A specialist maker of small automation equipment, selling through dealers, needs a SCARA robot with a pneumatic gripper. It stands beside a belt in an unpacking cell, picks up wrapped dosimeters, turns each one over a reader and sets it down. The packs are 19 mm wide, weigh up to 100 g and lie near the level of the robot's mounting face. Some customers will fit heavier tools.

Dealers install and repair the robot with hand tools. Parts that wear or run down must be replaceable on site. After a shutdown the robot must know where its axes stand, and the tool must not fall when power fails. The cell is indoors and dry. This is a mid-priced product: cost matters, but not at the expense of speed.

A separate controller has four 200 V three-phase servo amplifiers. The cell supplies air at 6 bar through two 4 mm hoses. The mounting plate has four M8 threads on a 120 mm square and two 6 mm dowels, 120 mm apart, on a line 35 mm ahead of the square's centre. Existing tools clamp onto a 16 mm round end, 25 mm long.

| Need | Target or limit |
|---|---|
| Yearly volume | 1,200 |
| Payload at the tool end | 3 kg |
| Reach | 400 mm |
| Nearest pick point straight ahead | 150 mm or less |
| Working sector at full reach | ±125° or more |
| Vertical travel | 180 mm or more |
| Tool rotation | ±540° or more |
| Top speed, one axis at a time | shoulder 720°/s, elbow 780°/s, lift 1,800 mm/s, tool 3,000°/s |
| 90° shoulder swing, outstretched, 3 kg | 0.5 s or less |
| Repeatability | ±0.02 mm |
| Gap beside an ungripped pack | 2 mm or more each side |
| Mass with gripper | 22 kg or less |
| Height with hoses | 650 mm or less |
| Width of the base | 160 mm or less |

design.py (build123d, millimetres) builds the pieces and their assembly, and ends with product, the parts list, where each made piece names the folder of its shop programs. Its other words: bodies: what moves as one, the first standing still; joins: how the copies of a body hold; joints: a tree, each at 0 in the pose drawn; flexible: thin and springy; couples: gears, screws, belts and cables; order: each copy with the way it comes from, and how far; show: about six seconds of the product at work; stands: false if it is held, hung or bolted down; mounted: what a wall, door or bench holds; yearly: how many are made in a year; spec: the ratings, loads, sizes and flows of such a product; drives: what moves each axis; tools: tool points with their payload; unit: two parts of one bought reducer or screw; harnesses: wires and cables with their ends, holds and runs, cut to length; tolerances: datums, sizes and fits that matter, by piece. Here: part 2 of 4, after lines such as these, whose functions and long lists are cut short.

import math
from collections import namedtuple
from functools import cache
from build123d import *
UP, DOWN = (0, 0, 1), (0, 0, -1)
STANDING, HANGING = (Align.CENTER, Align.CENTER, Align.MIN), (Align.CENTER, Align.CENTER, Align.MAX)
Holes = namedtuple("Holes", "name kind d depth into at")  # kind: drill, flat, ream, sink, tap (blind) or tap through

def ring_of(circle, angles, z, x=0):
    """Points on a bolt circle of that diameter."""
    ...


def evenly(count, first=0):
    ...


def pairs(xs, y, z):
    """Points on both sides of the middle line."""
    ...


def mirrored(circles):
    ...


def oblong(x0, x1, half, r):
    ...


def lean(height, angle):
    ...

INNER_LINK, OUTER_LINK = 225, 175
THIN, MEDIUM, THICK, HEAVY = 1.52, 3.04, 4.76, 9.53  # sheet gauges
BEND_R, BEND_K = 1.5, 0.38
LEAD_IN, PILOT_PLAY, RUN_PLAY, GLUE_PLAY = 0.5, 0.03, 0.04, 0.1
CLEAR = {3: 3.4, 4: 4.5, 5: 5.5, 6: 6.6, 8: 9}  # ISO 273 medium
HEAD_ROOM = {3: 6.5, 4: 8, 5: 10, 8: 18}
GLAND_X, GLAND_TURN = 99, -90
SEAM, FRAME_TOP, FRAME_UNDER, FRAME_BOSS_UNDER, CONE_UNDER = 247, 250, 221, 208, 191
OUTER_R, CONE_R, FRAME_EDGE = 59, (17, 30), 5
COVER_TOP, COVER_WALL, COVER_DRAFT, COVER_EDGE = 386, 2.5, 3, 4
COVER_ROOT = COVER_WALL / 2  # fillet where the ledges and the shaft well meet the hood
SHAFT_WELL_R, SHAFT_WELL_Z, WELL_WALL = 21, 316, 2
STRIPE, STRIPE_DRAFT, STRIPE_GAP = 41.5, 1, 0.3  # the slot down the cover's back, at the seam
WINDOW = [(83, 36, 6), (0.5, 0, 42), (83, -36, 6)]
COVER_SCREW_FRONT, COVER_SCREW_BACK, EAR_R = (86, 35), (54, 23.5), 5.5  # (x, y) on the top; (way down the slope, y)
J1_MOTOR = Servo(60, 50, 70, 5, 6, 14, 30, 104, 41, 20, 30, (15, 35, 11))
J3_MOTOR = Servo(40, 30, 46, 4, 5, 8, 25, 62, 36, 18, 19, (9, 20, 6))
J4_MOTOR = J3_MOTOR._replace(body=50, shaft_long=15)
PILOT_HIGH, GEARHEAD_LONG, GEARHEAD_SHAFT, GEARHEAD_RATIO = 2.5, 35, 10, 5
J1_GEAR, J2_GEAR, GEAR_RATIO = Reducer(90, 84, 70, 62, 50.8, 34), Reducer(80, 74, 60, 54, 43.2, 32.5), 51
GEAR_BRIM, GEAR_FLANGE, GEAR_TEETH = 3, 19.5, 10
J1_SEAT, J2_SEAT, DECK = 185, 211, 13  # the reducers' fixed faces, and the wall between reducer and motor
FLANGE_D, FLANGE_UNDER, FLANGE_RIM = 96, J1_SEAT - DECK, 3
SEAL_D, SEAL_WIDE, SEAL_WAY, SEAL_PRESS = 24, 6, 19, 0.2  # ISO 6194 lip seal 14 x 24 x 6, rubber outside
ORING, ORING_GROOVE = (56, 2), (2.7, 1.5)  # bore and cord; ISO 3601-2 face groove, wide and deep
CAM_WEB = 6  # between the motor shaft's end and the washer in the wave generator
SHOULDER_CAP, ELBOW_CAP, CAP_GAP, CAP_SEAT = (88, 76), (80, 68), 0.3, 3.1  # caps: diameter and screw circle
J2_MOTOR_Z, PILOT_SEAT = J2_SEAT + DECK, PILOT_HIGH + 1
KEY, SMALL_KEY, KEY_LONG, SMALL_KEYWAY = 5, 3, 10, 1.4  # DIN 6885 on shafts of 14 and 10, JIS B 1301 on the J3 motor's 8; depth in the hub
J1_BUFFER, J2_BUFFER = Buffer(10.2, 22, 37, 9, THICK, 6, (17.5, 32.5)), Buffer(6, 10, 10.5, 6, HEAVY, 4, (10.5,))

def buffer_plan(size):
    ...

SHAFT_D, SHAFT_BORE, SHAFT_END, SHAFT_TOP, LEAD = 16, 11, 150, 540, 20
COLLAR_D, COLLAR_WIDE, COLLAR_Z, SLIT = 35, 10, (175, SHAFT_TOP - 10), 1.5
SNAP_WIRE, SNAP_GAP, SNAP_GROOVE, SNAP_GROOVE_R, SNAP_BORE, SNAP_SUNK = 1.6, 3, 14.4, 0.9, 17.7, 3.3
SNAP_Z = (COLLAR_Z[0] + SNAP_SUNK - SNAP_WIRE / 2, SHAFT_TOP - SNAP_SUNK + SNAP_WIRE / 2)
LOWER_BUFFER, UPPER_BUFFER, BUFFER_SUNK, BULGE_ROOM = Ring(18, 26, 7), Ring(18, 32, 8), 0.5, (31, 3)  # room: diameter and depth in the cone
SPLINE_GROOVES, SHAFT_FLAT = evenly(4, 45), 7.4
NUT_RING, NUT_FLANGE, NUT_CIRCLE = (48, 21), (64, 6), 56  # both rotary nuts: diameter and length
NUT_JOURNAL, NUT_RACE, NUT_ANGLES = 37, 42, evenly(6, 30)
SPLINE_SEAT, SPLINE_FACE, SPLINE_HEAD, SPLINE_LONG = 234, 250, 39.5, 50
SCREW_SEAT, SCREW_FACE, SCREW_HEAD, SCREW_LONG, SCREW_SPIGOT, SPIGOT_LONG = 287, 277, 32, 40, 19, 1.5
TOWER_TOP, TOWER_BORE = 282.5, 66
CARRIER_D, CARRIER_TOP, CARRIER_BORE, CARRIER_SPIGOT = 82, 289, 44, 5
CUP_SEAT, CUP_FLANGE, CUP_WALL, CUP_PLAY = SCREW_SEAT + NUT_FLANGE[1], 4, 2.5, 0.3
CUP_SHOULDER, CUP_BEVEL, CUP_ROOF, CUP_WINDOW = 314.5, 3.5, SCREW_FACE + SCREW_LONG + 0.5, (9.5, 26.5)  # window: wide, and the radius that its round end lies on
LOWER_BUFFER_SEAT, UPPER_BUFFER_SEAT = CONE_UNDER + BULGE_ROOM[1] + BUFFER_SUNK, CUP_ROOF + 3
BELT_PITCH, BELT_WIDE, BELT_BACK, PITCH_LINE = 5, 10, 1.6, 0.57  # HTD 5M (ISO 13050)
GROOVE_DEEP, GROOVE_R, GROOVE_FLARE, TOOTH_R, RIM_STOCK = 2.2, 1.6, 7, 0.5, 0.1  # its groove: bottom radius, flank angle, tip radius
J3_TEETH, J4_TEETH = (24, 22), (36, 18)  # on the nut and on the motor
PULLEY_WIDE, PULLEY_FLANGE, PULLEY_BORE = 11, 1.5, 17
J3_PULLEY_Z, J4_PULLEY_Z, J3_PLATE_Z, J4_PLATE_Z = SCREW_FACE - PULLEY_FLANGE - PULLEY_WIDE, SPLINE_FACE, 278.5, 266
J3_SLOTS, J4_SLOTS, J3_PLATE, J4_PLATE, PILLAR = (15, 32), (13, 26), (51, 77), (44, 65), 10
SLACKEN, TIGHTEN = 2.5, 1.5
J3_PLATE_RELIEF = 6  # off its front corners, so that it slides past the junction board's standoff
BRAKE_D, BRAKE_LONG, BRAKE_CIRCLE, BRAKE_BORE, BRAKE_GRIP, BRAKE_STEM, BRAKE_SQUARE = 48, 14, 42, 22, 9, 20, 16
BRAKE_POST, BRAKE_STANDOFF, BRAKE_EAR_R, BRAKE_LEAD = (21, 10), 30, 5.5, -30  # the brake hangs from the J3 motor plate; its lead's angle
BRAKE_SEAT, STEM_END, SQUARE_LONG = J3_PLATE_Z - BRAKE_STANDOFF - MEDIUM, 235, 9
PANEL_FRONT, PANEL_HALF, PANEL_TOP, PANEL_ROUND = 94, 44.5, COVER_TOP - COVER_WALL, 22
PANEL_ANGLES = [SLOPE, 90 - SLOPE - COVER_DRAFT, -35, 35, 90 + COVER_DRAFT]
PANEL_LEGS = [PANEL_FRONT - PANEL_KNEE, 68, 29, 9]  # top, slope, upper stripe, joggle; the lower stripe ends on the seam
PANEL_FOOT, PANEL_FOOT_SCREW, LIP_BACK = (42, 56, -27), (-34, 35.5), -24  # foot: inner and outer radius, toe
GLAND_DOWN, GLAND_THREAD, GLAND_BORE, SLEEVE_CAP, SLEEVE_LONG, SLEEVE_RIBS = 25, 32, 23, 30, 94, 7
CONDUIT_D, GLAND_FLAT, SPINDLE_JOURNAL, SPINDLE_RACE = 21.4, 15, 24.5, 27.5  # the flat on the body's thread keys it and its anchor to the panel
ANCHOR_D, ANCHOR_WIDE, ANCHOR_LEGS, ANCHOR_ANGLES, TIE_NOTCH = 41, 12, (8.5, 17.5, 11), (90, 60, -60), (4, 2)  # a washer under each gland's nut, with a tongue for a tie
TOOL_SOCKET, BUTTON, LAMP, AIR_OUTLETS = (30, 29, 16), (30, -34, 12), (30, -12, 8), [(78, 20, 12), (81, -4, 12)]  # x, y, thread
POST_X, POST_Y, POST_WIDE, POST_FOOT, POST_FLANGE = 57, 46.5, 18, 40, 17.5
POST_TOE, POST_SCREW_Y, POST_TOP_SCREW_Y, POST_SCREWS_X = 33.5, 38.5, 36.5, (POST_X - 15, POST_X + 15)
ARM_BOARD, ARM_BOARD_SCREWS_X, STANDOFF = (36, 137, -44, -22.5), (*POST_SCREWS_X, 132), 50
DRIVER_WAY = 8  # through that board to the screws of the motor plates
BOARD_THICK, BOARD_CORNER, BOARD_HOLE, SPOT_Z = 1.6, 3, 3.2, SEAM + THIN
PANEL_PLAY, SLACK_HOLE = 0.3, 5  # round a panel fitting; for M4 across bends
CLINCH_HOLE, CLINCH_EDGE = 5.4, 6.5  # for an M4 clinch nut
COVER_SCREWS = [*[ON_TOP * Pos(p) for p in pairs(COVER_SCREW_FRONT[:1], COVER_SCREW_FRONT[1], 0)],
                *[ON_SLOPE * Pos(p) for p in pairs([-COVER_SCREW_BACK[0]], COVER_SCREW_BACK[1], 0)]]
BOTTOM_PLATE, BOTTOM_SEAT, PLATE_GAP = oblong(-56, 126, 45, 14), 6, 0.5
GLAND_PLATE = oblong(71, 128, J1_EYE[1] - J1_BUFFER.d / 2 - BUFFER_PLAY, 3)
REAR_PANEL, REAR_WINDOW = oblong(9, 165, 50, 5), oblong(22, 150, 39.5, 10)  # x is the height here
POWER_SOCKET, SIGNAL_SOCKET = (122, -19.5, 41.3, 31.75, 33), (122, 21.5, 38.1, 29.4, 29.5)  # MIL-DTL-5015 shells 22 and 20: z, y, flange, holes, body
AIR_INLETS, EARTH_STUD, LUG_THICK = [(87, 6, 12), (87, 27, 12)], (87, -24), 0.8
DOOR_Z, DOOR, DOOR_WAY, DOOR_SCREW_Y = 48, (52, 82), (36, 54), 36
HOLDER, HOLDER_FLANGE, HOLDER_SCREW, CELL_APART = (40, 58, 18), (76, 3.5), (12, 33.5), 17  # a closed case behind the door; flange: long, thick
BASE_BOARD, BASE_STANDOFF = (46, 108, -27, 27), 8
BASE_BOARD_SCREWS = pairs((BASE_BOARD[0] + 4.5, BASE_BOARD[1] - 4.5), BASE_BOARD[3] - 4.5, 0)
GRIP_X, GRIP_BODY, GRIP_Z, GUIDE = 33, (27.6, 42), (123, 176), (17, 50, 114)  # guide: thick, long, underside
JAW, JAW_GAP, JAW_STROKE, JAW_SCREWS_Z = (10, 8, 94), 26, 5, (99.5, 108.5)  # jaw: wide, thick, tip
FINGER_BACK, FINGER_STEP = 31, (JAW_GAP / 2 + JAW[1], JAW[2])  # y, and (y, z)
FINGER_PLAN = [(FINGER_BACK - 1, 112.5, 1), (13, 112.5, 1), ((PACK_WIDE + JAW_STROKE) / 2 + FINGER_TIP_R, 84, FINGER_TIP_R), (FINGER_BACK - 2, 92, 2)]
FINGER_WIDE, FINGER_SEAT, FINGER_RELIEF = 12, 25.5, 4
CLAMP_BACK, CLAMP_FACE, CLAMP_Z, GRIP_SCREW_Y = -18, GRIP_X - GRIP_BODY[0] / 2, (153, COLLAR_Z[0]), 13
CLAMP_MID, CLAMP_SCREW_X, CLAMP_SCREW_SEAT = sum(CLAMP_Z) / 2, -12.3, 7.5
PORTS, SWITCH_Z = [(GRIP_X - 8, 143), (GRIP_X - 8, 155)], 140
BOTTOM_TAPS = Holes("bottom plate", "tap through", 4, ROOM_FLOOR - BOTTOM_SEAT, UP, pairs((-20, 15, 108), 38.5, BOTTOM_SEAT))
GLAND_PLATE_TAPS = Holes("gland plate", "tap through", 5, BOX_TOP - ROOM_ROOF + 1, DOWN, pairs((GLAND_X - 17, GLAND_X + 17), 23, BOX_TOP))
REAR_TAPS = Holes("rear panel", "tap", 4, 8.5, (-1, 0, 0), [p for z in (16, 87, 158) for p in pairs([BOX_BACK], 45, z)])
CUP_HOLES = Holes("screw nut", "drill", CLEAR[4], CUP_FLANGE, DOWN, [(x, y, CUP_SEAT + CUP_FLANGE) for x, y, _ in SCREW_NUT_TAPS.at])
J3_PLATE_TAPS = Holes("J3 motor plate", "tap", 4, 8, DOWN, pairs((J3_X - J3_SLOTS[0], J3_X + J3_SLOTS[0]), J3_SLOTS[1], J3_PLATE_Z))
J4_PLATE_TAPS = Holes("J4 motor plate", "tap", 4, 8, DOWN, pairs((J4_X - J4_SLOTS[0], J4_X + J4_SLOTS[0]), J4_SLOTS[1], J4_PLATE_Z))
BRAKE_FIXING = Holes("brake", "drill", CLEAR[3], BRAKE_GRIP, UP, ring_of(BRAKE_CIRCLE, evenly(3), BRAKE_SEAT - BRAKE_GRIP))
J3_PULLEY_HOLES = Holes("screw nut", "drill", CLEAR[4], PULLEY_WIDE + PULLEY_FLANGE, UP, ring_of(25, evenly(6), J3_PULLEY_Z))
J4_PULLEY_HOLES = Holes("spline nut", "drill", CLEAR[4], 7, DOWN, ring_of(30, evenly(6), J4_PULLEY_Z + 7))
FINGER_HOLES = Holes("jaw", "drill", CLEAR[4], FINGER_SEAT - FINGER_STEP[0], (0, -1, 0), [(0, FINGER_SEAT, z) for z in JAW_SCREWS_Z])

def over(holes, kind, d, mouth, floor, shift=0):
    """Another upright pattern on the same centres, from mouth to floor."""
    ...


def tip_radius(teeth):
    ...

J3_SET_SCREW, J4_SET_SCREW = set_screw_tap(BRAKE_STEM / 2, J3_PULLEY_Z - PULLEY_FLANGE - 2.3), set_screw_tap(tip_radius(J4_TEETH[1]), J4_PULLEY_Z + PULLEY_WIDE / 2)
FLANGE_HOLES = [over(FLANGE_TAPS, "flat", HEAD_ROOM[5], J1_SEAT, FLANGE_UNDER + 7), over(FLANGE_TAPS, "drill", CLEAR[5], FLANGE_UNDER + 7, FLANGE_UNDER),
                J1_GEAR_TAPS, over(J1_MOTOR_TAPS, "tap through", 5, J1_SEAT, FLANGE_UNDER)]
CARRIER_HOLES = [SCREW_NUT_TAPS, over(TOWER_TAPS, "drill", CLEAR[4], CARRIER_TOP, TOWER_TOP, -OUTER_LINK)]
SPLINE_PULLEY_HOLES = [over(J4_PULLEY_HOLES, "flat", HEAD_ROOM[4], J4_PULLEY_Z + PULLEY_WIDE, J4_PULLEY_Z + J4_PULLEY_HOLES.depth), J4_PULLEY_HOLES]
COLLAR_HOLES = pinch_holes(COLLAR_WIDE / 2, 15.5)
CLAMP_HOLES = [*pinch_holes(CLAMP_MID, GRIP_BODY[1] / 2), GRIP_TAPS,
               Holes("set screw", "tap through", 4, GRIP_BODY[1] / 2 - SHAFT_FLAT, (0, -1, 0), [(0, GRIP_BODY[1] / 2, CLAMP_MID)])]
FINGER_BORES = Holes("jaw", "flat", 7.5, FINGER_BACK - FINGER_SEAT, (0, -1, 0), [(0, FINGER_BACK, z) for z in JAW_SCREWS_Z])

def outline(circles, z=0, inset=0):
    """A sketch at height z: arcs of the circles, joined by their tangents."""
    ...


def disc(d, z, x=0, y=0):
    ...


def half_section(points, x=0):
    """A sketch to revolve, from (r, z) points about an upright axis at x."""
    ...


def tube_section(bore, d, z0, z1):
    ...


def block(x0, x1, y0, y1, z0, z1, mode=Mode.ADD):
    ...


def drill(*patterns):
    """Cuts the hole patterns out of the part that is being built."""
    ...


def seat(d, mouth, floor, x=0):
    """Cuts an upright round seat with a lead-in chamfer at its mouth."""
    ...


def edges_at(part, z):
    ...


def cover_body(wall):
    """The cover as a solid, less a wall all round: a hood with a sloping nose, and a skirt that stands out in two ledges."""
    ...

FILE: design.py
# ================================================================ Moulded cover
@cache
def cover_openings():
    """The window for the spine panel with its four screw ears, and the slot down the back."""
    screws = [(place * Pos(0, 0, COVER_WALL / 2)).position for place in COVER_SCREWS]
    with BuildPart() as openings:
        with BuildSketch(Plane.XY.offset(SEAM)):
            widen = lean(COVER_TOP - SEAM, STRIPE_DRAFT)
            add(outline(WINDOW, 0, -widen))
            Rectangle(2 * OUTER_R, STRIPE, align=(Align.MAX, Align.CENTER))
        extrude(amount=COVER_TOP - SEAM + 1, taper=STRIPE_DRAFT)
        with Locations(*screws):
            Cone(EAR_R - 0.4, EAR_R + 0.4, 20, mode=Mode.SUBTRACT)
            Cone(2.8, 2.4, 22)
    return openings.part


@cache
def shaft_well(wall):
    """The tube in the cover's nose that the upper collar sinks into, or its bore."""
    with BuildPart() as well:
        with Locations((OUTER_LINK, 0, SHAFT_WELL_Z)):
            high = COVER_TOP - SHAFT_WELL_Z
            Cone(SHAFT_WELL_R + wall, SHAFT_WELL_R + wall + lean(high, 1), high, align=STANDING)
    return well.part


@cache
def welled_cover(wall, well_wall, mouth_r):
    with BuildPart() as body:
        add(cover_body(wall))
        add(shaft_well(well_wall), mode=Mode.SUBTRACT)
        fillet(body.edges().filter_by(lambda e: e.is_closed).sort_by(SortBy.LENGTH)[-1], mouth_r)
    return body.part


def cover_skin():
    return welled_cover(0, 0, WELL_WALL)


def cover_room():
    return welled_cover(COVER_WALL, WELL_WALL, COVER_ROOT)


@cache
def make_cover():
    with BuildPart() as cover:
        add(cover_skin())
        add(cover_room(), mode=Mode.SUBTRACT)
        add(cover_openings(), mode=Mode.SUBTRACT)
    return cover.part


# ================================================================ Turned and milled pieces
def broken(profile, size=LEAD_IN):
    """A turned profile of (r, z) corners; a corner with a third item is chamfered."""
    points = []
    for before, corner, after in zip(profile[-1:] + profile, profile, profile[1:] + profile[:1]):
        if len(corner) == 2:
            points.append(corner)
        else:
            points += [tuple(c + size * (n - c) / math.dist(corner[:2], near[:2]) for c, n in zip(corner[:2], near)) for near in (before, after)]
    return points


C = "chamfer"
FLANGE_PROFILE = broken([
    (J1_MOTOR.pilot / 2, FLANGE_UNDER, C), ((FLANGE_D - PILOT_PLAY) / 2, FLANGE_UNDER, C), ((FLANGE_D - PILOT_PLAY) / 2, J1_SEAT + FLANGE_RIM, C),
    (J1_GEAR.d / 2, J1_SEAT + FLANGE_RIM, C), (J1_GEAR.d / 2, J1_SEAT), (SEAL_D / 2, J1_SEAT, C), (SEAL_D / 2, J1_SEAT - SEAL_WIDE),
    (SEAL_WAY / 2, J1_SEAT - SEAL_WIDE), (SEAL_WAY / 2, FLANGE_UNDER + PILOT_SEAT), (J1_MOTOR.pilot / 2, FLANGE_UNDER + PILOT_SEAT)])
CARRIER_PROFILE = broken([
    (CARRIER_BORE / 2, TOWER_TOP - CARRIER_SPIGOT), ((TOWER_BORE - PILOT_PLAY) / 2, TOWER_TOP - CARRIER_SPIGOT, C), ((TOWER_BORE - PILOT_PLAY) / 2, TOWER_TOP),
    (CARRIER_D / 2, TOWER_TOP, C), (CARRIER_D / 2, CARRIER_TOP, C), (NUT_FLANGE[0] / 2, CARRIER_TOP, C), (NUT_FLANGE[0] / 2, SCREW_SEAT), (CARRIER_BORE / 2, SCREW_SEAT)])


def cup_profile():
    """Its flange stands on that of the screw nut's bearing ring, which centres it; the rest clears the nut."""
    bore, head, flange, recess = (NUT_RING[0] + CUP_PLAY) / 2, SCREW_HEAD / 2 + 1, NUT_FLANGE[0] / 2, (UPPER_BUFFER.d + GLUE_PLAY) / 2
    wall, ceiling, top = bore + CUP_WALL, SCREW_SEAT + NUT_RING[1] + 1, UPPER_BUFFER_SEAT + BUFFER_SUNK
    return broken([(bore, CUP_SEAT, C), (flange, CUP_SEAT, C), (flange, CUP_SEAT + CUP_FLANGE, C), (wall, CUP_SEAT + CUP_FLANGE), (wall, CUP_SHOULDER - CUP_BEVEL),
                   (wall - CUP_BEVEL, CUP_SHOULDER), (head + CUP_WALL, CUP_SHOULDER), (head + CUP_WALL, top, C), (recess, top), (recess, UPPER_BUFFER_SEAT),
                   (UPPER_BUFFER.bore / 2, UPPER_BUFFER_SEAT), (UPPER_BUFFER.bore / 2, CUP_ROOF), (head, CUP_ROOF), (head, ceiling), (bore, ceiling)])


def pulley_rim(teeth, z, flange_above):
    """The rim as turned, from bottom to top. A belt runs between one pulley's flange below and the other's above."""
    r, top = tip_radius(teeth) + RIM_STOCK, z + PULLEY_WIDE
    flange = round(tip_radius(teeth) + 2.5)
    if flange_above:
        return [(r, z, C), (r, top), (flange, top), (flange, top + PULLEY_FLANGE)]
    return [(flange, z - PULLEY_FLANGE), (flange, z), (r, z), (r, top, C)]


SPLINE_PULLEY_PROFILE = broken([(SPLINE_HEAD / 2, J4_PULLEY_Z - PULLEY_FLANGE, C), *pulley_rim(J4_TEETH[0], J4_PULLEY_Z, False),
                                (PULLEY_BORE / 2, J4_PULLEY_Z + PULLEY_WIDE, C), (PULLEY_BORE / 2, J4_PULLEY_Z), (SPLINE_HEAD / 2, J4_PULLEY_Z)])
SCREW_PULLEY_PROFILE = broken([(PULLEY_BORE / 2, J3_PULLEY_Z), *pulley_rim(J3_TEETH[0], J3_PULLEY_Z, True), ((SCREW_SPIGOT - PILOT_PLAY) / 2, SCREW_FACE),
                               ((SCREW_SPIGOT - PILOT_PLAY) / 2, SCREW_FACE + SPIGOT_LONG, C), (PULLEY_BORE / 2, SCREW_FACE + SPIGOT_LONG)])
J4_PULLEY_PROFILE = broken([(GEARHEAD_SHAFT / 2, J4_PULLEY_Z), *pulley_rim(J4_TEETH[1], J4_PULLEY_Z, True), (GEARHEAD_SHAFT / 2, J4_PULLEY_Z + PULLEY_WIDE + PULLEY_FLANGE, C)])
STEM_CONE = (BRAKE_STEM - BRAKE_SQUARE) / 2 + LEAD_IN  # leads the square into the brake disc
J3_PULLEY_PROFILE = broken([(J3_MOTOR.shaft / 2, STEM_END), (BRAKE_STEM / 2 - STEM_CONE, STEM_END), (BRAKE_STEM / 2, STEM_END + STEM_CONE), (BRAKE_STEM / 2, J3_PULLEY_Z - PULLEY_FLANGE),
                            *pulley_rim(J3_TEETH[1], J3_PULLEY_Z, False), (J3_MOTOR.shaft / 2, J3_PULLEY_Z + PULLEY_WIDE, C)])
STEM_HOLLOW = Holes("run-out for the broach", "flat", 11.5, 22, UP, [(0, 0, STEM_END)])


def groove_circles(teeth, turn=0):
    """One groove: the rounded tip before it, its bottom, and the tip after it."""
    bottom, tip = tip_radius(teeth) - GROOVE_DEEP + GROOVE_R, tip_radius(teeth) - TOOTH_R
    half = GROOVE_FLARE + math.degrees(math.asin((GROOVE_R + TOOTH_R - bottom * math.sin(math.radians(GROOVE_FLARE))) / tip))
    return [(*ring_of(2 * centre, [turn + angle], 0)[0][:2], r) for centre, angle, r in ((tip, -half, TOOTH_R), (bottom, 0, -GROOVE_R), (tip, half, TOOTH_R))]


def cut_grooves(teeth, z, first=0):
    toothed = outline([circle for turn in evenly(teeth, first) for circle in groove_circles(teeth, turn)], z)
    extrude(disc(2 * tip_radius(teeth) + 2, z) - toothed, PULLEY_WIDE, UP, mode=Mode.SUBTRACT)


@cache
def make_motor_flange():
    with BuildPart() as flange:
        revolve(half_section(FLANGE_PROFILE), Axis.Z)
        revolve(tube_section(sum(ORING) - ORING_GROOVE[0], sum(ORING) + ORING_GROOVE[0], J1_SEAT - ORING_GROOVE[1], J1_SEAT), Axis.Z, mode=Mode.SUBTRACT)
        drill(*FLANGE_HOLES)
    return flange.part


@cache
def make_carrier_ring():
    with BuildPart() as ring:
        revolve(half_section(CARRIER_PROFILE), Axis.Z)
        drill(*CARRIER_HOLES)
    return ring.part


@cache
def make_stop_cup():
    with BuildPart() as cup:
        revolve(half_section(cup_profile()), Axis.Z)
        with BuildSketch(Plane.XY.offset(CUP_SEAT + CUP_FLANGE)):
            wide, inner = CUP_WINDOW
            with PolarLocations(inner + wide / 2, len(NUT_ANGLES), NUT_ANGLES[0]):
                SlotCenterToCenter(wide, wide)
        extrude(amount=CUP_ROOF - CUP_SEAT, mode=Mode.SUBTRACT)
        drill(CUP_HOLES)
    return cup.part


@cache
def make_spline_nut_pulley():
    with BuildPart() as pulley:
        revolve(half_section(SPLINE_PULLEY_PROFILE), Axis.Z)
        cut_grooves(J4_TEETH[0], J4_PULLEY_Z)
        drill(*SPLINE_PULLEY_HOLES)
    return pulley.part


@cache
def make_screw_nut_pulley():
    with BuildPart() as pulley:
        revolve(half_section(SCREW_PULLEY_PROFILE), Axis.Z)
        cut_grooves(J3_TEETH[0], J3_PULLEY_Z, 180 / J3_TEETH[0])  # a tooth stands over each screw hole
        drill(J3_PULLEY_HOLES)
    return pulley.part


@cache
def make_j4_motor_pulley():
    with BuildPart() as pulley:
        revolve(half_section(J4_PULLEY_PROFILE), Axis.Z)
        cut_grooves(J4_TEETH[1], J4_PULLEY_Z)
        block(0, GEARHEAD_SHAFT / 2 + SMALL_KEYWAY, -SMALL_KEY / 2, SMALL_KEY / 2, J4_PULLEY_Z, J4_PLATE_Z, Mode.SUBTRACT)  # DIN 6885
        drill(J4_SET_SCREW)
    return pulley.part


@cache
def make_j3_motor_pulley():
    """Its stem reaches down through the lower belt's loop, and drives the brake disc by a square."""
    with BuildPart() as pulley:
        revolve(half_section(J3_PULLEY_PROFILE), Axis.Z)
        cut_grooves(J3_TEETH[1], J3_PULLEY_Z)
        with BuildSketch(Plane.XY.offset(STEM_END)):
            Circle(BRAKE_STEM)
            Rectangle(BRAKE_SQUARE, BRAKE_SQUARE, mode=Mode.SUBTRACT)
        extrude(amount=SQUARE_LONG, mode=Mode.SUBTRACT)
        block(0, J3_MOTOR.shaft / 2 + SMALL_KEYWAY, -SMALL_KEY / 2, SMALL_KEY / 2, STEM_END, J3_PLATE_Z, Mode.SUBTRACT)  # JIS B 1301
        drill(STEM_HOLLOW, J3_SET_SCREW)
    return pulley.part


COLLAR_PROFILE = broken([(SHAFT_D / 2, 0, C), (COLLAR_D / 2, 0, C), (COLLAR_D / 2, COLLAR_WIDE, C), (SNAP_BORE / 2, COLLAR_WIDE, C),
                         (SNAP_BORE / 2, COLLAR_WIDE - SNAP_SUNK), (SHAFT_D / 2, COLLAR_WIDE - SNAP_SUNK)])
CLAMP_PLAN = oblong(CLAMP_BACK, CLAMP_FACE, GRIP_BODY[1] / 2, 1.5)


@cache
def make_stop_collar():
    with BuildPart() as collar:
        revolve(half_section(COLLAR_PROFILE), Axis.Z)
        block(-COLLAR_D, 0, -SLIT / 2, SLIT / 2, 0, COLLAR_WIDE, Mode.SUBTRACT)
        drill(*COLLAR_HOLES)
    return collar.part


@cache
def make_gripper_clamp():
    with BuildPart() as clamp:
        extrude(outline(CLAMP_PLAN, CLAMP_Z[0]), CLAMP_Z[1] - CLAMP_Z[0])
        seat(SHAFT_D, CLAMP_Z[1], CLAMP_Z[0])
        block(CLAMP_BACK, 0, -SLIT / 2, SLIT / 2, *CLAMP_Z, Mode.SUBTRACT)
        drill(*CLAMP_HOLES)
    return clamp.part


@cache
def make_gripper_finger():
    with BuildPart() as finger:
        with BuildSketch(Plane.YZ):
            add(outline(FINGER_PLAN))
            with Locations(FINGER_STEP):  # the jaw sits in this step; the hole clears its corner
                Rectangle(30, 30, align=(Align.MAX, Align.MIN), mode=Mode.SUBTRACT)
                Circle(FINGER_RELIEF / 2, mode=Mode.SUBTRACT)
        extrude(amount=FINGER_WIDE / 2, both=True)
        drill(FINGER_BORES, FINGER_HOLES)
    return finger.part


# ================================================================ Sheet metal
def allowance(angle):
    return math.radians(abs(angle)) * (BEND_R + BEND_K * THIN)


def setback(angle):
    """From a bend's end to the sharp corner of the flat's underside."""
    return lean(BEND_R + THIN * (angle > 0), abs(angle) / 2)


def bend_lines(legs, angles):
    """Where the bends lie in the flat of a strip whose underside has these legs, as (x, angle)."""
    lines, corner = [], 0
    for leg, angle in zip(legs, angles):
        lines.append((corner + leg - setback(angle) + allowance(angle) / 2, angle))
        corner = past(lines[-1], 0)
    return lines


def past(bend, way):
    """The place in the flat that lies this far beyond a bend's sharp corner."""
    return bend[0] + allowance(bend[1]) / 2 - setback(bend[1]) + way


def fold(flat, bends, place):
    """Adds a strip to the part that is being built: flat by flat, with a round bend between each two."""
    def between(x0, x1):
        return (flat & Face.make_rect(x1 - x0, 400, Plane(origin=((x0 + x1) / 2, 0, 0)))).face()

    start = -1
    for x, angle in bends:
        end, centre = x - allowance(angle) / 2, BEND_R + THIN if angle > 0 else -BEND_R
        add(place * Solid.extrude(between(start, end), (0, 0, THIN)))
        start = end + allowance(angle)
        section = Face.make_rect(between(end, start).bounding_box().size.Y, THIN, Plane.YZ).moved(Pos(end, 0, THIN / 2))
        add(place * Solid.revolve(section, abs(angle), Axis((end, 0, centre), (0, -angle, 0))))
        place = place * Pos(end, 0, centre) * Rot(0, -angle, 0) * Pos(-start, 0, -centre)
    add(place * Solid.extrude(between(start, start + 400), (0, 0, THIN)))


def pierce(d, points):
    with Locations(*[p[:2] for p in points]):
        Circle(d / 2, mode=Mode.SUBTRACT)


def pierce_for_gland(x, turn=0):
    with BuildSketch(mode=Mode.PRIVATE) as hole:
        Circle((GLAND_THREAD + PANEL_PLAY) / 2)
        split(bisect_by=Plane.YZ.offset(-GLAND_FLAT - PANEL_PLAY / 2))
    add(Pos(x, 0) * Rot(0, 0, turn) * hole.sketch, mode=Mode.SUBTRACT)


def panel_legs():
    """The spine panel's legs down to the seam, and the x of its heel there."""
    x, z, way = PANEL_FRONT, PANEL_TOP, 0
    for leg, angle in zip(PANEL_LEGS, PANEL_ANGLES):
        x, z, way = x - leg * math.cos(way), z - leg * math.sin(way), way + math.radians(angle)
    last = (z - SEAM) / math.sin(way)
    return [*PANEL_LEGS, last], x - last * math.cos(way)


PANEL_BENDS, PANEL_HEEL = bend_lines(panel_legs()[0], PANEL_ANGLES), panel_legs()[1]
SILL_X = PANEL_HEEL - PLATE_GAP
PANEL_FLAT = Plane(origin=(PANEL_FRONT, 0, PANEL_TOP), x_dir=(-1, 0, 0), z_dir=DOWN)
POST_BENDS = bend_lines([POST_Y - POST_TOE, PANEL_TOP - THIN - SEAM], [90, 90])
POST_FLAT = Plane(origin=(0, POST_TOE, SEAM), x_dir=(0, 1, 0), z_dir=UP)
ANCHOR_BENDS = bend_lines([ANCHOR_D + PLATE_GAP + setback(ANCHOR_ANGLES[0]), *ANCHOR_LEGS], ANCHOR_ANGLES)
ANCHOR_FLAT = Plane(origin=(-ANCHOR_D / 2, 0, 0), x_dir=(1, 0, 0), z_dir=DOWN)
TIE_DOWN = ANCHOR_LEGS[0] + ANCHOR_LEGS[1] * math.cos(math.radians(ANCHOR_ANGLES[1])) + ANCHOR_LEGS[2] / 2


def spine_panel_flat():
    knee, nape, upper, lower, heel = PANEL_BENDS
    elbow_axis, back_nuts = past(heel, -PANEL_HEEL), pairs([past(knee, COVER_SCREW_BACK[0])], COVER_SCREW_BACK[1], 0)
    top, middle, bottom = (STRIPE / 2 - STRIPE_GAP - lean(heel[0] - bend[0] + 4, STRIPE_DRAFT) for bend in (nape, upper, heel))
    edge = [(knee[0], top), (nape[0] + 3, top), (upper[0] - 3, middle), (lower[0] + 3, middle), (heel[0] - 3, bottom), (heel[0] + 10, bottom)]
    with BuildSketch() as flat:
        with Locations((elbow_axis, 0)):  # the foot curves round the J2 motor
            Circle(PANEL_FOOT[1])
        with Locations((heel[0] + 4, 0)):
            Rectangle(elbow_axis + PANEL_FOOT[2] - heel[0] - 4, 4 * PANEL_HALF, align=(Align.MIN, Align.CENTER), mode=Mode.INTERSECT)
        Polygon(*[(x, -y) for x, y in edge], *reversed(edge), align=None)
        pierce(2 * PANEL_FOOT[0], [(elbow_axis, 0)])
        add(outline([(8, PANEL_HALF - 8, 8), (8, 8 - PANEL_HALF, 8), (past(knee, PANEL_ROUND), 0, PANEL_HALF)]))
        with Locations(*back_nuts):
            Circle(CLINCH_EDGE)
        pierce_for_gland(past(knee, GLAND_DOWN))
        for x, y, thread in (TOOL_SOCKET, BUTTON, LAMP, *AIR_OUTLETS):
            pierce(thread + PANEL_PLAY, [(PANEL_FRONT - x, y)])
        pierce(CLINCH_HOLE, pairs([PANEL_FRONT - COVER_SCREW_FRONT[0]], COVER_SCREW_FRONT[1], 0) + back_nuts)
        pierce(SLACK_HOLE, pairs([PANEL_FRONT - POST_X], POST_TOP_SCREW_Y, 0) + pairs([elbow_axis + PANEL_FOOT_SCREW[0]], PANEL_FOOT_SCREW[1], 0))
    return flat.sketch

def panel_post_flat():
    heel, head = POST_BENDS
    with BuildSketch() as flat:
        add(outline(oblong(0, past(heel, 10), POST_FOOT / 2, 2)))
        add(outline(oblong(heel[0], past(head, POST_FLANGE), POST_WIDE / 2, 2)))
        pierce(CLEAR[3], pairs([POST_SCREW_Y - POST_TOE], POST_SCREWS_X[1] - POST_X, 0))
        pierce(CLINCH_HOLE, [(past(head, POST_Y - POST_TOP_SCREW_Y), 0)])
    return flat.sketch


def cable_anchor_flat():
    with BuildSketch() as flat:
        with Locations((ANCHOR_D / 2, 0)):
            Circle(ANCHOR_D / 2)
        add(outline(oblong(ANCHOR_D / 2, past(ANCHOR_BENDS[2], ANCHOR_LEGS[2]), ANCHOR_WIDE / 2, 2)))
        pierce_for_gland(ANCHOR_D / 2)
        with Locations(*pairs([past(ANCHOR_BENDS[2], ANCHOR_LEGS[2] / 2)], ANCHOR_WIDE / 2, 0)):
            RectangleRounded(TIE_NOTCH[0], 2 * TIE_NOTCH[1], 0.8, mode=Mode.SUBTRACT)
    return flat.sketch


@cache
def make_cable_anchor():
    with BuildPart() as anchor:
        fold(cable_anchor_flat(), ANCHOR_BENDS, ANCHOR_FLAT.location)
    return anchor.part


@cache
def make_spine_panel():
    with BuildPart() as panel:
        fold(spine_panel_flat(), PANEL_BENDS, PANEL_FLAT.location)
    return panel.part


@cache
def make_panel_post():
    with BuildPart() as post:
        fold(panel_post_flat(), POST_BENDS, POST_FLAT.location)
    return post.part


def sheet_taps(name, size, thick, points):
    return Holes(name, "tap through", size, thick, DOWN, [(p[0], p[1], thick) for p in points])


def cap_sinks(cap):
    return Holes("cap screws", "sink", CLEAR[3], MEDIUM, DOWN, ring_of(cap[1], evenly(4), MEDIUM))


def buffer_holes(size):
    return [Holes("eye", "drill", size.bore, size.thick, DOWN, [(0, 0, size.thick)]),
            Holes("buffer screws", "sink", CLEAR[size.screw], size.thick, DOWN, [(x, 0, size.thick) for x in size.screws])]


MOTOR_PLATE_TAPS = sheet_taps("motor", 4, THICK, ring_of(J3_MOTOR.circle, evenly(4, 45), 0))
SOCKET_TAPS = sheet_taps("sockets", 3, MEDIUM, [(z + a * holes / 2, y + b * holes / 2) for z, y, _, holes, _ in (POWER_SOCKET, SIGNAL_SOCKET) for a in (1, -1) for b in (1, -1)])
DOOR_TAPS = sheet_taps("battery door", 3, MEDIUM, pairs([DOOR_Z], DOOR_SCREW_Y, 0))
REAR_EARTH_TAP = sheet_taps("earth screw", 4, MEDIUM, [EARTH_STUD])
HOLDER_TAPS = sheet_taps("battery holder", 3, MEDIUM, [(DOOR_Z + side * HOLDER_SCREW[0], side * HOLDER_SCREW[1]) for side in (1, -1)])
BRAKE_POST_TAPS = sheet_taps("brake standoffs", 3, THICK, pairs((BRAKE_POST[0], -BRAKE_POST[0]), BRAKE_POST[1], 0))
BRAKE_POST_SINKS = over(BRAKE_POST_TAPS, "sink", CLEAR[3], 0, MEDIUM)
BRAKE_TAPS = sheet_taps("brake", 3, MEDIUM, BRAKE_FIXING.at)
GLAND_PLATE_SINKS = over(GLAND_PLATE_TAPS, "sink", CLEAR[5], THICK, 0)


def motor_plate_flat(size, slots, relief=0):
    with BuildSketch() as flat:
        with Locations(((TIGHTEN - SLACKEN) / 2, 0)):
            Rectangle(*size)
            if relief:
                chamfer(flat.vertices().group_by(Axis.X)[-1], relief)
            fillet(flat.vertices(), 3)
            with GridLocations(2 * slots[0], 2 * slots[1], 2, 2):
                SlotCenterToCenter(SLACKEN + TIGHTEN, SLACK_HOLE, mode=Mode.SUBTRACT)
        pierce(J3_MOTOR.pilot + PANEL_PLAY, [(0, 0)])
    return flat.sketch


def brake_plate_flat():
    x, y = BRAKE_POST
    side = [(x, y, BRAKE_EAR_R), (0, 0, BRAKE_D / 2 + 1), (-x, y, BRAKE_EAR_R)]
    with BuildSketch() as flat:
        add(outline([*side, *mirrored(side)]))
        pierce(BRAKE_BORE, [(0, 0)])
    return flat.sketch


def bottom_plate_flat():
    with BuildSketch() as flat:
        add(outline(BOTTOM_PLATE))
        pierce(CLEAR[4], BOTTOM_TAPS.at)
    return flat.sketch


def gland_plate_flat():
    with BuildSketch() as flat:
        add(outline(GLAND_PLATE))
        pierce_for_gland(GLAND_X, GLAND_TURN)
    return flat.sketch


def rear_panel_flat():
    with BuildSketch() as flat:
        add(outline(REAR_PANEL))
        pierce(CLEAR[4], [(z, y) for _, y, z in REAR_TAPS.at])
        for fitting in (POWER_SOCKET, SIGNAL_SOCKET, *AIR_INLETS):
            pierce(fitting[-1] + PANEL_PLAY, [fitting])
        with Locations((DOOR_Z, 0)):
            RectangleRounded(*DOOR_WAY, 3, mode=Mode.SUBTRACT)
    return flat.sketch


def battery_door_flat():
    with BuildSketch() as flat:
        RectangleRounded(*DOOR, 5)
        pierce(CLEAR[3], pairs([0], DOOR_SCREW_Y, 0))
    return flat.sketch


def plate(flat, thick, *holes):
    with BuildPart() as part:
        extrude(flat, thick)
        drill(*holes)
    return part.part


BASE_BOARD_TAPS = sheet_taps("board standoffs", 3, MEDIUM, BASE_BOARD_SCREWS)


def make_j3_motor_plate():
    return plate(motor_plate_flat(J3_PLATE, J3_SLOTS, J3_PLATE_RELIEF), THICK, MOTOR_PLATE_TAPS, BRAKE_POST_TAPS)


def make_j4_motor_plate():
    return plate(motor_plate_flat(J4_PLATE, J4_SLOTS), THICK, MOTOR_PLATE_TAPS)


def make_brake_plate():
    return plate(brake_plate_flat(), MEDIUM, BRAKE_TAPS, BRAKE_POST_SINKS)


def make_bottom_plate():
    return plate(bottom_plate_flat(), MEDIUM, BASE_BOARD_TAPS)


def make_gland_plate():
    return plate(gland_plate_flat(), THICK, GLAND_PLATE_SINKS)


def make_stop_buffer():
    return plate(outline(buffer_plan(J1_BUFFER)), J1_BUFFER.thick, *buffer_holes(J1_BUFFER))


def make_elbow_stop_buffer():
    return plate(outline(buffer_plan(J2_BUFFER)), J2_BUFFER.thick, *buffer_holes(J2_BUFFER))


def make_rear_panel():
    return plate(rear_panel_flat(), MEDIUM, SOCKET_TAPS, DOOR_TAPS, HOLDER_TAPS, REAR_EARTH_TAP)


def make_battery_door():
    return plate(battery_door_flat(), MEDIUM)


def make_shoulder_cap():
    return plate(disc(SHOULDER_CAP[0], 0), MEDIUM, cap_sinks(SHOULDER_CAP))


def make_elbow_cap():
    return plate(disc(ELBOW_CAP[0], 0), MEDIUM, cap_sinks(ELBOW_CAP))


# ================================================================ Circuit boards
def encoder_nets(axis):
    return ["+5V", "GND", "VB", f"D{axis}P", f"D{axis}N", "SHIELD"]


ARM_BOARD_SCREWS = [(x, -POST_SCREW_Y, 0) for x in ARM_BOARD_SCREWS_X]
DRIVER_WAYS = [p for taps in (J3_PLATE_TAPS, J4_PLATE_TAPS) for p in taps.at if p[1] < 0]
TRUNK_NETS = ["+5V", "GND", "VB", "SHIELD", "+24V", "GND", "BK", "LAMP", "RI1", *[net for axis in (2, 4, 3) for net in encoder_nets(axis)[3:]]]
INLET_NETS = ["+5V", "GND", "+24V_IN", "GND", "BK", "LAMP", "RI1", "SHIELD", *[net for axis in (2, 4, 3, 1) for net in encoder_nets(axis)[3:5]]]
PANEL_NETS = ["+24V", "RELEASE", "+24V", "GND", "RI1", "GND", "LED"]
BACKUP_SOCKETS = {"J1": ((86, 0), INLET_NETS), "J2": ((70, 0), TRUNK_NETS), "J3": ((54, 0), encoder_nets(1)), "J4": ((100, -10), ["CELL", "GND"])}  # place, nets by pin
JUNCTION_SOCKETS = {"J1": ((59, -33), TRUNK_NETS), "J2": ((51, -33), encoder_nets(2)), "J3": ((105, -33), encoder_nets(3)), "J4": ((98.5, -33), encoder_nets(4)),
                    "J5": ((131, -29), ["COIL", "GND"]), "J6": ((80, -33), PANEL_NETS)}


def board_flat(size, driver_ways=()):
    """A way for the driver is a hole, or a notch where it lies at the edge."""
    x0, x1, y0, y1 = size
    with BuildSketch() as flat:
        with Locations(((x0 + x1) / 2, (y0 + y1) / 2)):
            RectangleRounded(x1 - x0, y1 - y0, BOARD_CORNER)
        for x, y, _ in driver_ways:
            with Locations((x, y)):
                Circle(DRIVER_WAY / 2, mode=Mode.SUBTRACT)
                if y1 - y < DRIVER_WAY:
                    Rectangle(DRIVER_WAY, DRIVER_WAY, align=(Align.CENTER, Align.MIN), mode=Mode.SUBTRACT)
    return flat.sketch


def bare_board(flat, screws):
    return plate(flat, BOARD_THICK, Holes("screws", "drill", BOARD_HOLE, BOARD_THICK, UP, screws))


def make_backup_board():
    return bare_board(board_flat(BASE_BOARD), BASE_BOARD_SCREWS)


def make_junction_board():
    return bare_board(board_flat(ARM_BOARD, DRIVER_WAYS), ARM_BOARD_SCREWS)


# ================================================================ Bought units
# Servomotors: z = 0 is the flange's face, the body lies above it and the shaft points down
def motor_section(motor, z, relieved):
    with BuildSketch(Plane.XY.offset(z)) as section:
        Rectangle(motor.square, motor.square)
        Circle(motor.circle / 2 + motor.screw, mode=Mode.INTERSECT)
        if relieved:
            with PolarLocations(motor.circle / 2 + 5, 4, 45):
                SlotCenterToCenter(10, HEAD_ROOM[motor.screw] - 0.4, mode=Mode.SUBTRACT)
        else:
            pierce(CLEAR[motor.screw], ring_of(motor.circle, evenly(4, 45), 0))
    return section.sketch


def bearing_heights(motor):
    return 1, motor.body - motor.bearing[2] - 1


def stator_size(motor):
    """Outside diameter, bottom and top."""
    return motor.circle - HEAD_ROOM[motor.screw] - motor.square / 12, motor.bearing[2] + 3, motor.body - motor.bearing[2] - 3


def power_socket(motor):
    """The mouth of the motor's socket, z pointing out: on the tail of a large motor, on the side of a small one."""
    if motor.square > J3_MOTOR.square:
        return Plane(origin=(0, motor.square / 2 - 4.5, motor.body + 8), x_dir=(1, 0, 0), z_dir=UP).location
    return Plane(origin=(-6, motor.square / 2 + 5, motor.body / 2 if motor == J4_MOTOR else 14), x_dir=UP, z_dir=(-1, 0, 0)).location


def encoder_socket(motor):
    if motor.square > J3_MOTOR.square:
        return Plane(origin=(0, -10, motor.body + motor.cap_long + 3), x_dir=(1, 0, 0), z_dir=UP).location
    return Plane(origin=(0, -motor.cap / 2 - 2, motor.body + motor.cap_long / 2), x_dir=(1, 0, 0), z_dir=(0, -1, 0)).location


def socket(place, plug, deep):
    """Adds a shrouded socket for a plug of that size."""
    with Locations(place):
        Box(plug[0] + 2, plug[1] + 2.2, deep + 4, align=HANGING)
        Box(plug[0] + 0.3, plug[1] + 0.3, deep + 0.2, align=HANGING, mode=Mode.SUBTRACT)


def make_motor_housing(motor):
    d, bottom, top = stator_size(motor)
    front, back = bearing_heights(motor)
    with BuildPart() as housing:
        extrude(motor_section(motor, 0, False), motor.flange)
        extrude(motor_section(motor, motor.flange, True), motor.body - motor.flange)
        extrude(disc(motor.pilot - PILOT_PLAY, 0), -PILOT_HIGH)
        chamfer(edges_at(housing, -PILOT_HIGH), LEAD_IN)
        extrude(disc(d, bottom), top - bottom, mode=Mode.SUBTRACT)
        extrude(disc(motor.bearing[1], front), back + motor.bearing[2] - front, mode=Mode.SUBTRACT)
        extrude(disc(motor.bearing[0] + 1, -PILOT_HIGH), motor.body + PILOT_HIGH, mode=Mode.SUBTRACT)
        with Locations(power_socket(motor) * Pos(0, 0, -7)):
            Box(8, 8 if motor.square > J3_MOTOR.square else 11, 5, align=HANGING)
        socket(power_socket(motor), (6.9, 6.9), 6)  # Micro-Fit 2 x 2
    return housing.part


def make_motor_stator(motor):
    d, bottom, top = stator_size(motor)
    bore, head = motor.rotor / 2 + 0.5, motor.square / 15
    with BuildPart() as stator:
        revolve(half_section([(bore + 1.5, bottom), (d / 2 - 1.5, bottom), (d / 2 - 1.5, bottom + head), (d / 2, bottom + head), (d / 2, top - head), (d / 2 - 1.5, top - head),
                              (d / 2 - 1.5, top), (bore + 1.5, top), (bore + 1.5, top - head), (bore, top - head), (bore, bottom + head), (bore + 1.5, bottom + head)]), Axis.Z)
    return stator.part


def key_place(shaft, key, z):
    """The middle of a key's underside, sunk by 0.6 of its height into a shaft's +x side."""
    return Plane(origin=(shaft / 2 - 0.6 * key, 0, z), x_dir=UP, z_dir=(1, 0, 0)).location


@cache
def make_key(wide):
    with BuildPart() as key:
        with BuildSketch():
            SlotOverall(KEY_LONG, wide)
        extrude(amount=wide)
    return key.part


MOTOR_KEY = key_place(J1_MOTOR.shaft, KEY, 7 - J1_MOTOR.shaft_long)
GEARHEAD_SHAFT_LONG = J4_PLATE_Z + THICK - J4_PULLEY_Z
GEARHEAD_KEY = key_place(GEARHEAD_SHAFT, SMALL_KEY, 6.5 - GEARHEAD_SHAFT_LONG)
J3_MOTOR_KEY = key_place(J3_MOTOR.shaft, SMALL_KEY, 9 - J3_MOTOR.shaft_long)
SHAFT_END_TAP = Holes("wave generator", "tap", 5, 11, UP, [(0, 0, -J1_MOTOR.shaft_long)])
MOTOR_FLAT = J3_MOTOR.shaft / 2 - 0.5


def make_motor_rotor(motor):
    _, bottom, top = stator_size(motor)
    front, back = bearing_heights(motor)
    journal, head, inner = (motor.bearing[0] - RUN_PLAY) / 2, motor.square / 15, front + motor.bearing[2] + RUN_PLAY
    with BuildPart() as rotor:
        revolve(half_section(broken([
            (0, -motor.shaft_long), (motor.shaft / 2, -motor.shaft_long, C), (motor.shaft / 2, 0), (journal, 0), (journal, inner), (journal + 1.5, inner),
            (journal + 1.5, bottom + head), (motor.rotor / 2, bottom + head), (motor.rotor / 2, top - head), (journal + 1.5, top - head),
            (journal + 1.5, back - RUN_PLAY), (journal, back - RUN_PLAY), (journal, motor.body + 5), (motor.cap / 2 - 6, motor.body + 5),
            (motor.cap / 2 - 6, motor.body + 6), (0, motor.body + 6)])), Axis.Z)
        if motor.square > J3_MOTOR.square:
            add(MOTOR_KEY * make_key(KEY), mode=Mode.SUBTRACT)
            drill(SHAFT_END_TAP)
        elif motor == J3_MOTOR:
            add(J3_MOTOR_KEY * make_key(SMALL_KEY), mode=Mode.SUBTRACT)
        else:
            block(-motor.shaft, -MOTOR_FLAT, -motor.shaft, motor.shaft, -motor.shaft_long, -4, Mode.SUBTRACT)
    return rotor.part


def make_encoder(motor):
    with BuildPart() as encoder:
        extrude(disc(motor.cap, motor.body), motor.cap_long)
        fillet(edges_at(encoder, motor.body + motor.cap_long), 2)
        socket(encoder_socket(motor), (13.8, 4.5), 4.5)  # JST PH 6
        extrude(disc(motor.cap - 10, motor.body), 7, mode=Mode.SUBTRACT)
    return encoder.part


@cache
def make_bearing(bore, d, wide):
    with BuildPart() as bearing:  # rings and balls are drawn as one
        revolve(tube_section(bore, d, 0, wide), Axis.Z)
        for z in (0, wide - 0.4):  # the shields lie below the rings' faces
            revolve(tube_section(0.7 * bore + 0.3 * d, 0.25 * bore + 0.75 * d, z, z + 0.4), Axis.Z, mode=Mode.SUBTRACT)
    return bearing.part


# Strain wave units: z = 0 is the fixed face, and the output face lies above it
ROLLER_Z, ROLLER = 11, 3.5
SHAFT_REACH = J1_MOTOR.shaft_long - DECK


def roller_section(gear, play):
    r, half = gear.out_d / 2 - 1, ROLLER + play
    return half_section([(r - half, ROLLER_Z), (r, ROLLER_Z - half), (r + half, ROLLER_Z), (r, ROLLER_Z + half)])


def fixing_holes(gear):
    return Holes("reducer", "drill", CLEAR[3], GEAR_FLANGE, UP, ring_of(gear.circle, evenly(12), 0))


def output_taps(gear):
    return Holes("output", "tap through", 3, GEAR_TEETH, DOWN, ring_of(gear.out_circle, evenly(16, 11.25), gear.long))


def output_ring(gear):
    """Bore of the O-ring, of 1 mm cord, in the circular spline's face."""
    return math.ceil(gear.cup + 2)


def make_flexspline(gear):
    cup = gear.cup / 2
    with BuildPart() as hat:
        revolve(half_section([(27, 0), (gear.d / 2 - LEAD_IN, 0), ((gear.d - PILOT_PLAY) / 2, LEAD_IN), ((gear.d - PILOT_PLAY) / 2, GEAR_BRIM), (cup, GEAR_BRIM),
                              (cup, gear.long - 1), (cup - 0.6, gear.long - 1), (cup - 0.6, GEAR_BRIM - 0.6), (27, GEAR_BRIM - 0.6)]), Axis.Z)
        drill(fixing_holes(gear))
    return hat.part


def make_bearing_outer_ring(gear):
    with BuildPart() as ring:
        revolve(tube_section(gear.out_d - 1.5, gear.d - PILOT_PLAY, GEAR_BRIM, GEAR_FLANGE), Axis.Z)
        revolve(roller_section(gear, RUN_PLAY), Axis.Z, mode=Mode.SUBTRACT)
        drill(fixing_holes(gear))
    return ring.part


def make_crossed_rollers(gear):
    with BuildPart() as rollers:  # the row is drawn as one ring
        revolve(roller_section(gear, 0), Axis.Z)
    return rollers.part


def make_bearing_inner_ring(gear):
    with BuildPart() as ring:
        revolve(tube_section(gear.cup + 2, gear.out_d - 1.7, GEAR_BRIM + 1, gear.long - GEAR_TEETH), Axis.Z)
        revolve(roller_section(gear, 0), Axis.Z, mode=Mode.SUBTRACT)
    return ring.part


def make_circular_spline(gear):
    with BuildPart() as spline:
        revolve(half_section(broken([(gear.cup / 2 + 0.1, gear.long - GEAR_TEETH), ((gear.out_d - PILOT_PLAY) / 2, gear.long - GEAR_TEETH),
                                     ((gear.out_d - PILOT_PLAY) / 2, gear.long, C), (gear.cup / 2 + 0.1, gear.long)])), Axis.Z)
        revolve(tube_section(output_ring(gear) - 0.4, output_ring(gear) + 2.4, gear.long - 0.75, gear.long), Axis.Z, mode=Mode.SUBTRACT)
        drill(output_taps(gear))
    return spline.part


def make_wave_generator(gear):
    cam, bore, floor = gear.cup / 2 - 0.7, J1_MOTOR.shaft / 2, SHAFT_REACH + CAM_WEB
    with BuildPart() as generator:  # cam and thin bearing are drawn round
        revolve(half_section(broken([(bore, 3, C), (13, 3), (13, gear.long - GEAR_TEETH), (cam, gear.long - GEAR_TEETH), (cam, gear.long - 2), (6, gear.long - 2),
                                     (6, floor), (CLEAR[5] / 2, floor), (CLEAR[5] / 2, SHAFT_REACH), (bore, SHAFT_REACH)])), Axis.Z)
        block(0, bore + 2.3, -KEY / 2, KEY / 2, 0, SHAFT_REACH, Mode.SUBTRACT)
    return generator.part


# Planetary gearhead: z = 0 is its output face. Teeth are drawn as their pitch circles
SUN_R, PLANET_R, PLANET_Z = 4, 6, (12, 19)


def make_gearhead_housing():
    with BuildPart() as housing:
        extrude(motor_section(J4_MOTOR, 0, False), GEARHEAD_LONG)
        extrude(disc(J4_MOTOR.pilot - PILOT_PLAY, 0), -PILOT_HIGH)
        chamfer(edges_at(housing, -PILOT_HIGH), LEAD_IN)
        ring, bore = SUN_R + 2 * PLANET_R, 6 + RUN_PLAY / 2
        revolve(half_section([(0, -PILOT_HIGH), (bore, -PILOT_HIGH), (bore, 8), (ring, 8), (ring, 21), (J4_MOTOR.pilot / 2, 21), (J4_MOTOR.pilot / 2, GEARHEAD_LONG), (0, GEARHEAD_LONG)]),
                Axis.Z, mode=Mode.SUBTRACT)
    return housing.part


def make_gearhead_output():
    shoulder = PULLEY_WIDE + PULLEY_FLANGE - GEARHEAD_SHAFT_LONG
    with BuildPart() as carrier:
        revolve(half_section(broken([(0, -GEARHEAD_SHAFT_LONG), (GEARHEAD_SHAFT / 2, -GEARHEAD_SHAFT_LONG, C), (GEARHEAD_SHAFT / 2, shoulder), (7.5, shoulder), (7.5, -PILOT_HIGH - RUN_PLAY),
                                     (6, -PILOT_HIGH - RUN_PLAY), (6, 8 + RUN_PLAY), (15, 8 + RUN_PLAY), (15, PLANET_Z[0]), (0, PLANET_Z[0])])), Axis.Z)
        for x, y, z in ring_of(2 * (SUN_R + PLANET_R), evenly(3), PLANET_Z[0]):
            extrude(disc(2 * PLANET_R - 0.2, z, x, y), PLANET_Z[1] - z)
        add(GEARHEAD_KEY * make_key(SMALL_KEY), mode=Mode.SUBTRACT)
    return carrier.part


def make_gearhead_sun():
    end, top = GEARHEAD_LONG - J4_MOTOR.shaft_long, GEARHEAD_LONG - 4
    with BuildPart() as sun:
        revolve(half_section([(0, PLANET_Z[0] + 0.5), (SUN_R, PLANET_Z[0] + 0.5), (SUN_R, end - 0.7), (8, end - 0.7), (8, top), (J4_MOTOR.shaft / 2, top), (J4_MOTOR.shaft / 2, end), (0, end)]), Axis.Z)
        block(-5, -MOTOR_FLAT, -3, 3, end, top)
    return sun.part


BRAKE_DISC = (33, BRAKE_SEAT - 7, BRAKE_SEAT - 2)  # diameter, bottom, top


def make_brake_body():
    with BuildPart() as body:  # coil, springs and armature are drawn as one
        revolve(tube_section(BRAKE_BORE, BRAKE_D, BRAKE_SEAT - BRAKE_LONG, BRAKE_SEAT), Axis.Z)
        extrude(disc(BRAKE_DISC[0] + 1, BRAKE_DISC[1] - 0.1), BRAKE_DISC[2] - BRAKE_DISC[1] + 0.2, mode=Mode.SUBTRACT)
        drill(over(BRAKE_FIXING, "flat", HEAD_ROOM[3], BRAKE_SEAT - BRAKE_LONG, BRAKE_SEAT - BRAKE_GRIP), BRAKE_FIXING)
    return body.part


def make_brake_disc():
    with BuildPart() as lining:
        with BuildSketch(Plane.XY.offset(BRAKE_DISC[1])):
            Circle(BRAKE_DISC[0] / 2)
            Rectangle(BRAKE_SQUARE + 0.1, BRAKE_SQUARE + 0.1, mode=Mode.SUBTRACT)
        extrude(amount=BRAKE_DISC[2] - BRAKE_DISC[1])
    return lining.part


# Screw-spline unit, about the shaft's axis and at its true heights.
SPLINE_NUT_TAPS = over(J4_PULLEY_HOLES, "tap", 4, SPLINE_FACE, SPLINE_FACE - 7)
SCREW_NUT_FACE_TAPS = over(J3_PULLEY_HOLES, "tap", 4, SCREW_FACE, SCREW_FACE + 8)
SPLINE_RING_Z, SCREW_RING_Z = SPLINE_SEAT + NUT_FLANGE[1] - NUT_RING[1], SCREW_SEAT


def ball_tracks(r, z0, z1, mode):
    for x, y, z in ring_of(SHAFT_D + 1.4, SPLINE_GROOVES, z0):
        extrude(disc(2 * r, z, x, y), z1 - z0, mode=mode)


def make_shaft():
    start = COLLAR_Z[0] + COLLAR_WIDE / 2
    with BuildPart() as turn:
        with BuildLine():
            Helix(LEAD, LEAD, SHAFT_D / 2 + 0.5)
        with BuildSketch(Plane.XZ):
            with Locations((SHAFT_D / 2 + 0.5, 0)):
                Circle(1.3)
        sweep(is_frenet=True)
    with BuildPart() as shaft:
        revolve(half_section(broken([(SHAFT_BORE / 2, SHAFT_END, C), (SHAFT_D / 2, SHAFT_END, C), (SHAFT_D / 2, SHAFT_TOP, C), (SHAFT_BORE / 2, SHAFT_TOP, C)])), Axis.Z)
        for k in range(math.ceil((SHAFT_TOP - start) / LEAD)):  # the ball groove runs out at the top
            add(Pos(0, 0, start + 4 + k * LEAD) * Rot(0, 0, 20) * turn.part, mode=Mode.SUBTRACT)
        ball_tracks(1.7, SHAFT_END, SHAFT_TOP, Mode.SUBTRACT)
        with Locations(*[(0, 0, z) for z in SNAP_Z]):
            Torus(SNAP_GROOVE / 2 + SNAP_GROOVE_R, SNAP_GROOVE_R, mode=Mode.SUBTRACT)
        block(-SHAFT_D, SHAFT_D, SHAFT_FLAT, SHAFT_D, CLAMP_MID - 5, CLAMP_MID + 5, Mode.SUBTRACT)  # clocks the tool
    return shaft.part


def nut_races(z, play):
    """The outside of a nut within its ring, from bottom to top: two rows of balls on a journal."""
    low, high = NUT_JOURNAL / 2 + play, NUT_RACE / 2 + play
    rows = [[(low, z + row - 2.5 - play), (high, z + row - 1 - play), (high, z + row + 1 + play), (low, z + row + 2.5 + play)] for row in (5, NUT_RING[1] - 5)]
    return [(low, z), *rows[0], *rows[1], (low, z + NUT_RING[1])]


@cache
def make_nut_ring():
    """The outer ring of a rotary nut's bearing, its flange on z = 0."""
    with BuildPart() as ring:
        revolve(half_section(broken([((NUT_FLANGE[0] - PILOT_PLAY) / 2, 0, C), ((NUT_FLANGE[0] - PILOT_PLAY) / 2, NUT_FLANGE[1]), ((NUT_RING[0] - PILOT_PLAY) / 2, NUT_FLANGE[1]),
                                     ((NUT_RING[0] - PILOT_PLAY) / 2, NUT_RING[1], C), *reversed(nut_races(0, RUN_PLAY / 2))])), Axis.Z)
        drill(Holes("flange", "drill", CLEAR[4], NUT_FLANGE[1], UP, ring_of(NUT_CIRCLE, evenly(6), 0)))
    return ring.part


def make_spline_nut():
    bore, end, neck = SHAFT_D / 2 + RUN_PLAY, SPLINE_FACE - SPLINE_LONG, SPLINE_RING_Z + NUT_RING[1] + 1
    with BuildPart() as nut:
        revolve(half_section(broken([(bore, end), (15.5, end), (15.5, SPLINE_RING_Z), *nut_races(SPLINE_RING_Z, 0), ((SPLINE_HEAD - PILOT_PLAY) / 2, neck),
                                     ((SPLINE_HEAD - PILOT_PLAY) / 2, SPLINE_FACE, C), (bore, SPLINE_FACE, C)])), Axis.Z)
        ball_tracks(1.7 - RUN_PLAY / 2, end + 5, SPLINE_FACE - 5, Mode.ADD)
        drill(SPLINE_NUT_TAPS)
    return nut.part


def make_screw_nut():
    bore, r, top, floor = SHAFT_D / 2 + RUN_PLAY, SCREW_HEAD / 2, SCREW_FACE + SCREW_LONG, SCREW_FACE + SPIGOT_LONG + 0.5
    with BuildPart() as nut:
        revolve(half_section([(SCREW_SPIGOT / 2, SCREW_FACE), (r, SCREW_FACE), (r, SCREW_RING_Z), *nut_races(SCREW_RING_Z, 0), (r, SCREW_RING_Z + NUT_RING[1]),
                              (r, top), (bore, top), (bore, floor), (SCREW_SPIGOT / 2, floor)]), Axis.Z)
        drill(SCREW_NUT_FACE_TAPS)
    return nut.part


def make_belt(teeth, motor_x, z):
    wheels, bottom = [(OUTER_LINK, 0, tip_radius(teeth[0])), (motor_x, 0, tip_radius(teeth[1]))], z + (PULLEY_WIDE - BELT_WIDE) / 2
    with BuildPart() as belt:  # drawn without its teeth
        extrude(outline(wheels, bottom, -BELT_BACK), BELT_WIDE)
        extrude(outline(wheels, bottom), BELT_WIDE, mode=Mode.SUBTRACT)
    return belt.part


# Gripper, about its own middle.
JAW_TAPS = Holes("finger", "tap through", 4, JAW[1], (0, -1, 0), [(0, JAW_GAP / 2 + JAW[1], z) for z in JAW_SCREWS_Z])
PORT_TAPS = Holes("air ports", "tap", 5, 5.5, (0, 1, 0), [(x - GRIP_X, -GRIP_BODY[1] / 2, z) for x, z in PORTS])
SLIDER, PINION_R = (13, 8, 23, GUIDE[2] + 2.5, GUIDE[2] + 6), 2.5  # slider: wide, from and to y, bottom and top


def pinion_section(play):
    r, bottom, top = PINION_R + play, SLIDER[3], SLIDER[4] + 10
    return half_section([(0, bottom), (r, bottom), (r, top - 2 - play), (r + 1.5, top - 2 - play), (r + 1.5, top + play), (0, top + play)])


def make_gripper_pinion():
    with BuildPart() as pinion:  # teeth are drawn as their pitch circle
        revolve(pinion_section(0), Axis.Z)
    return pinion.part
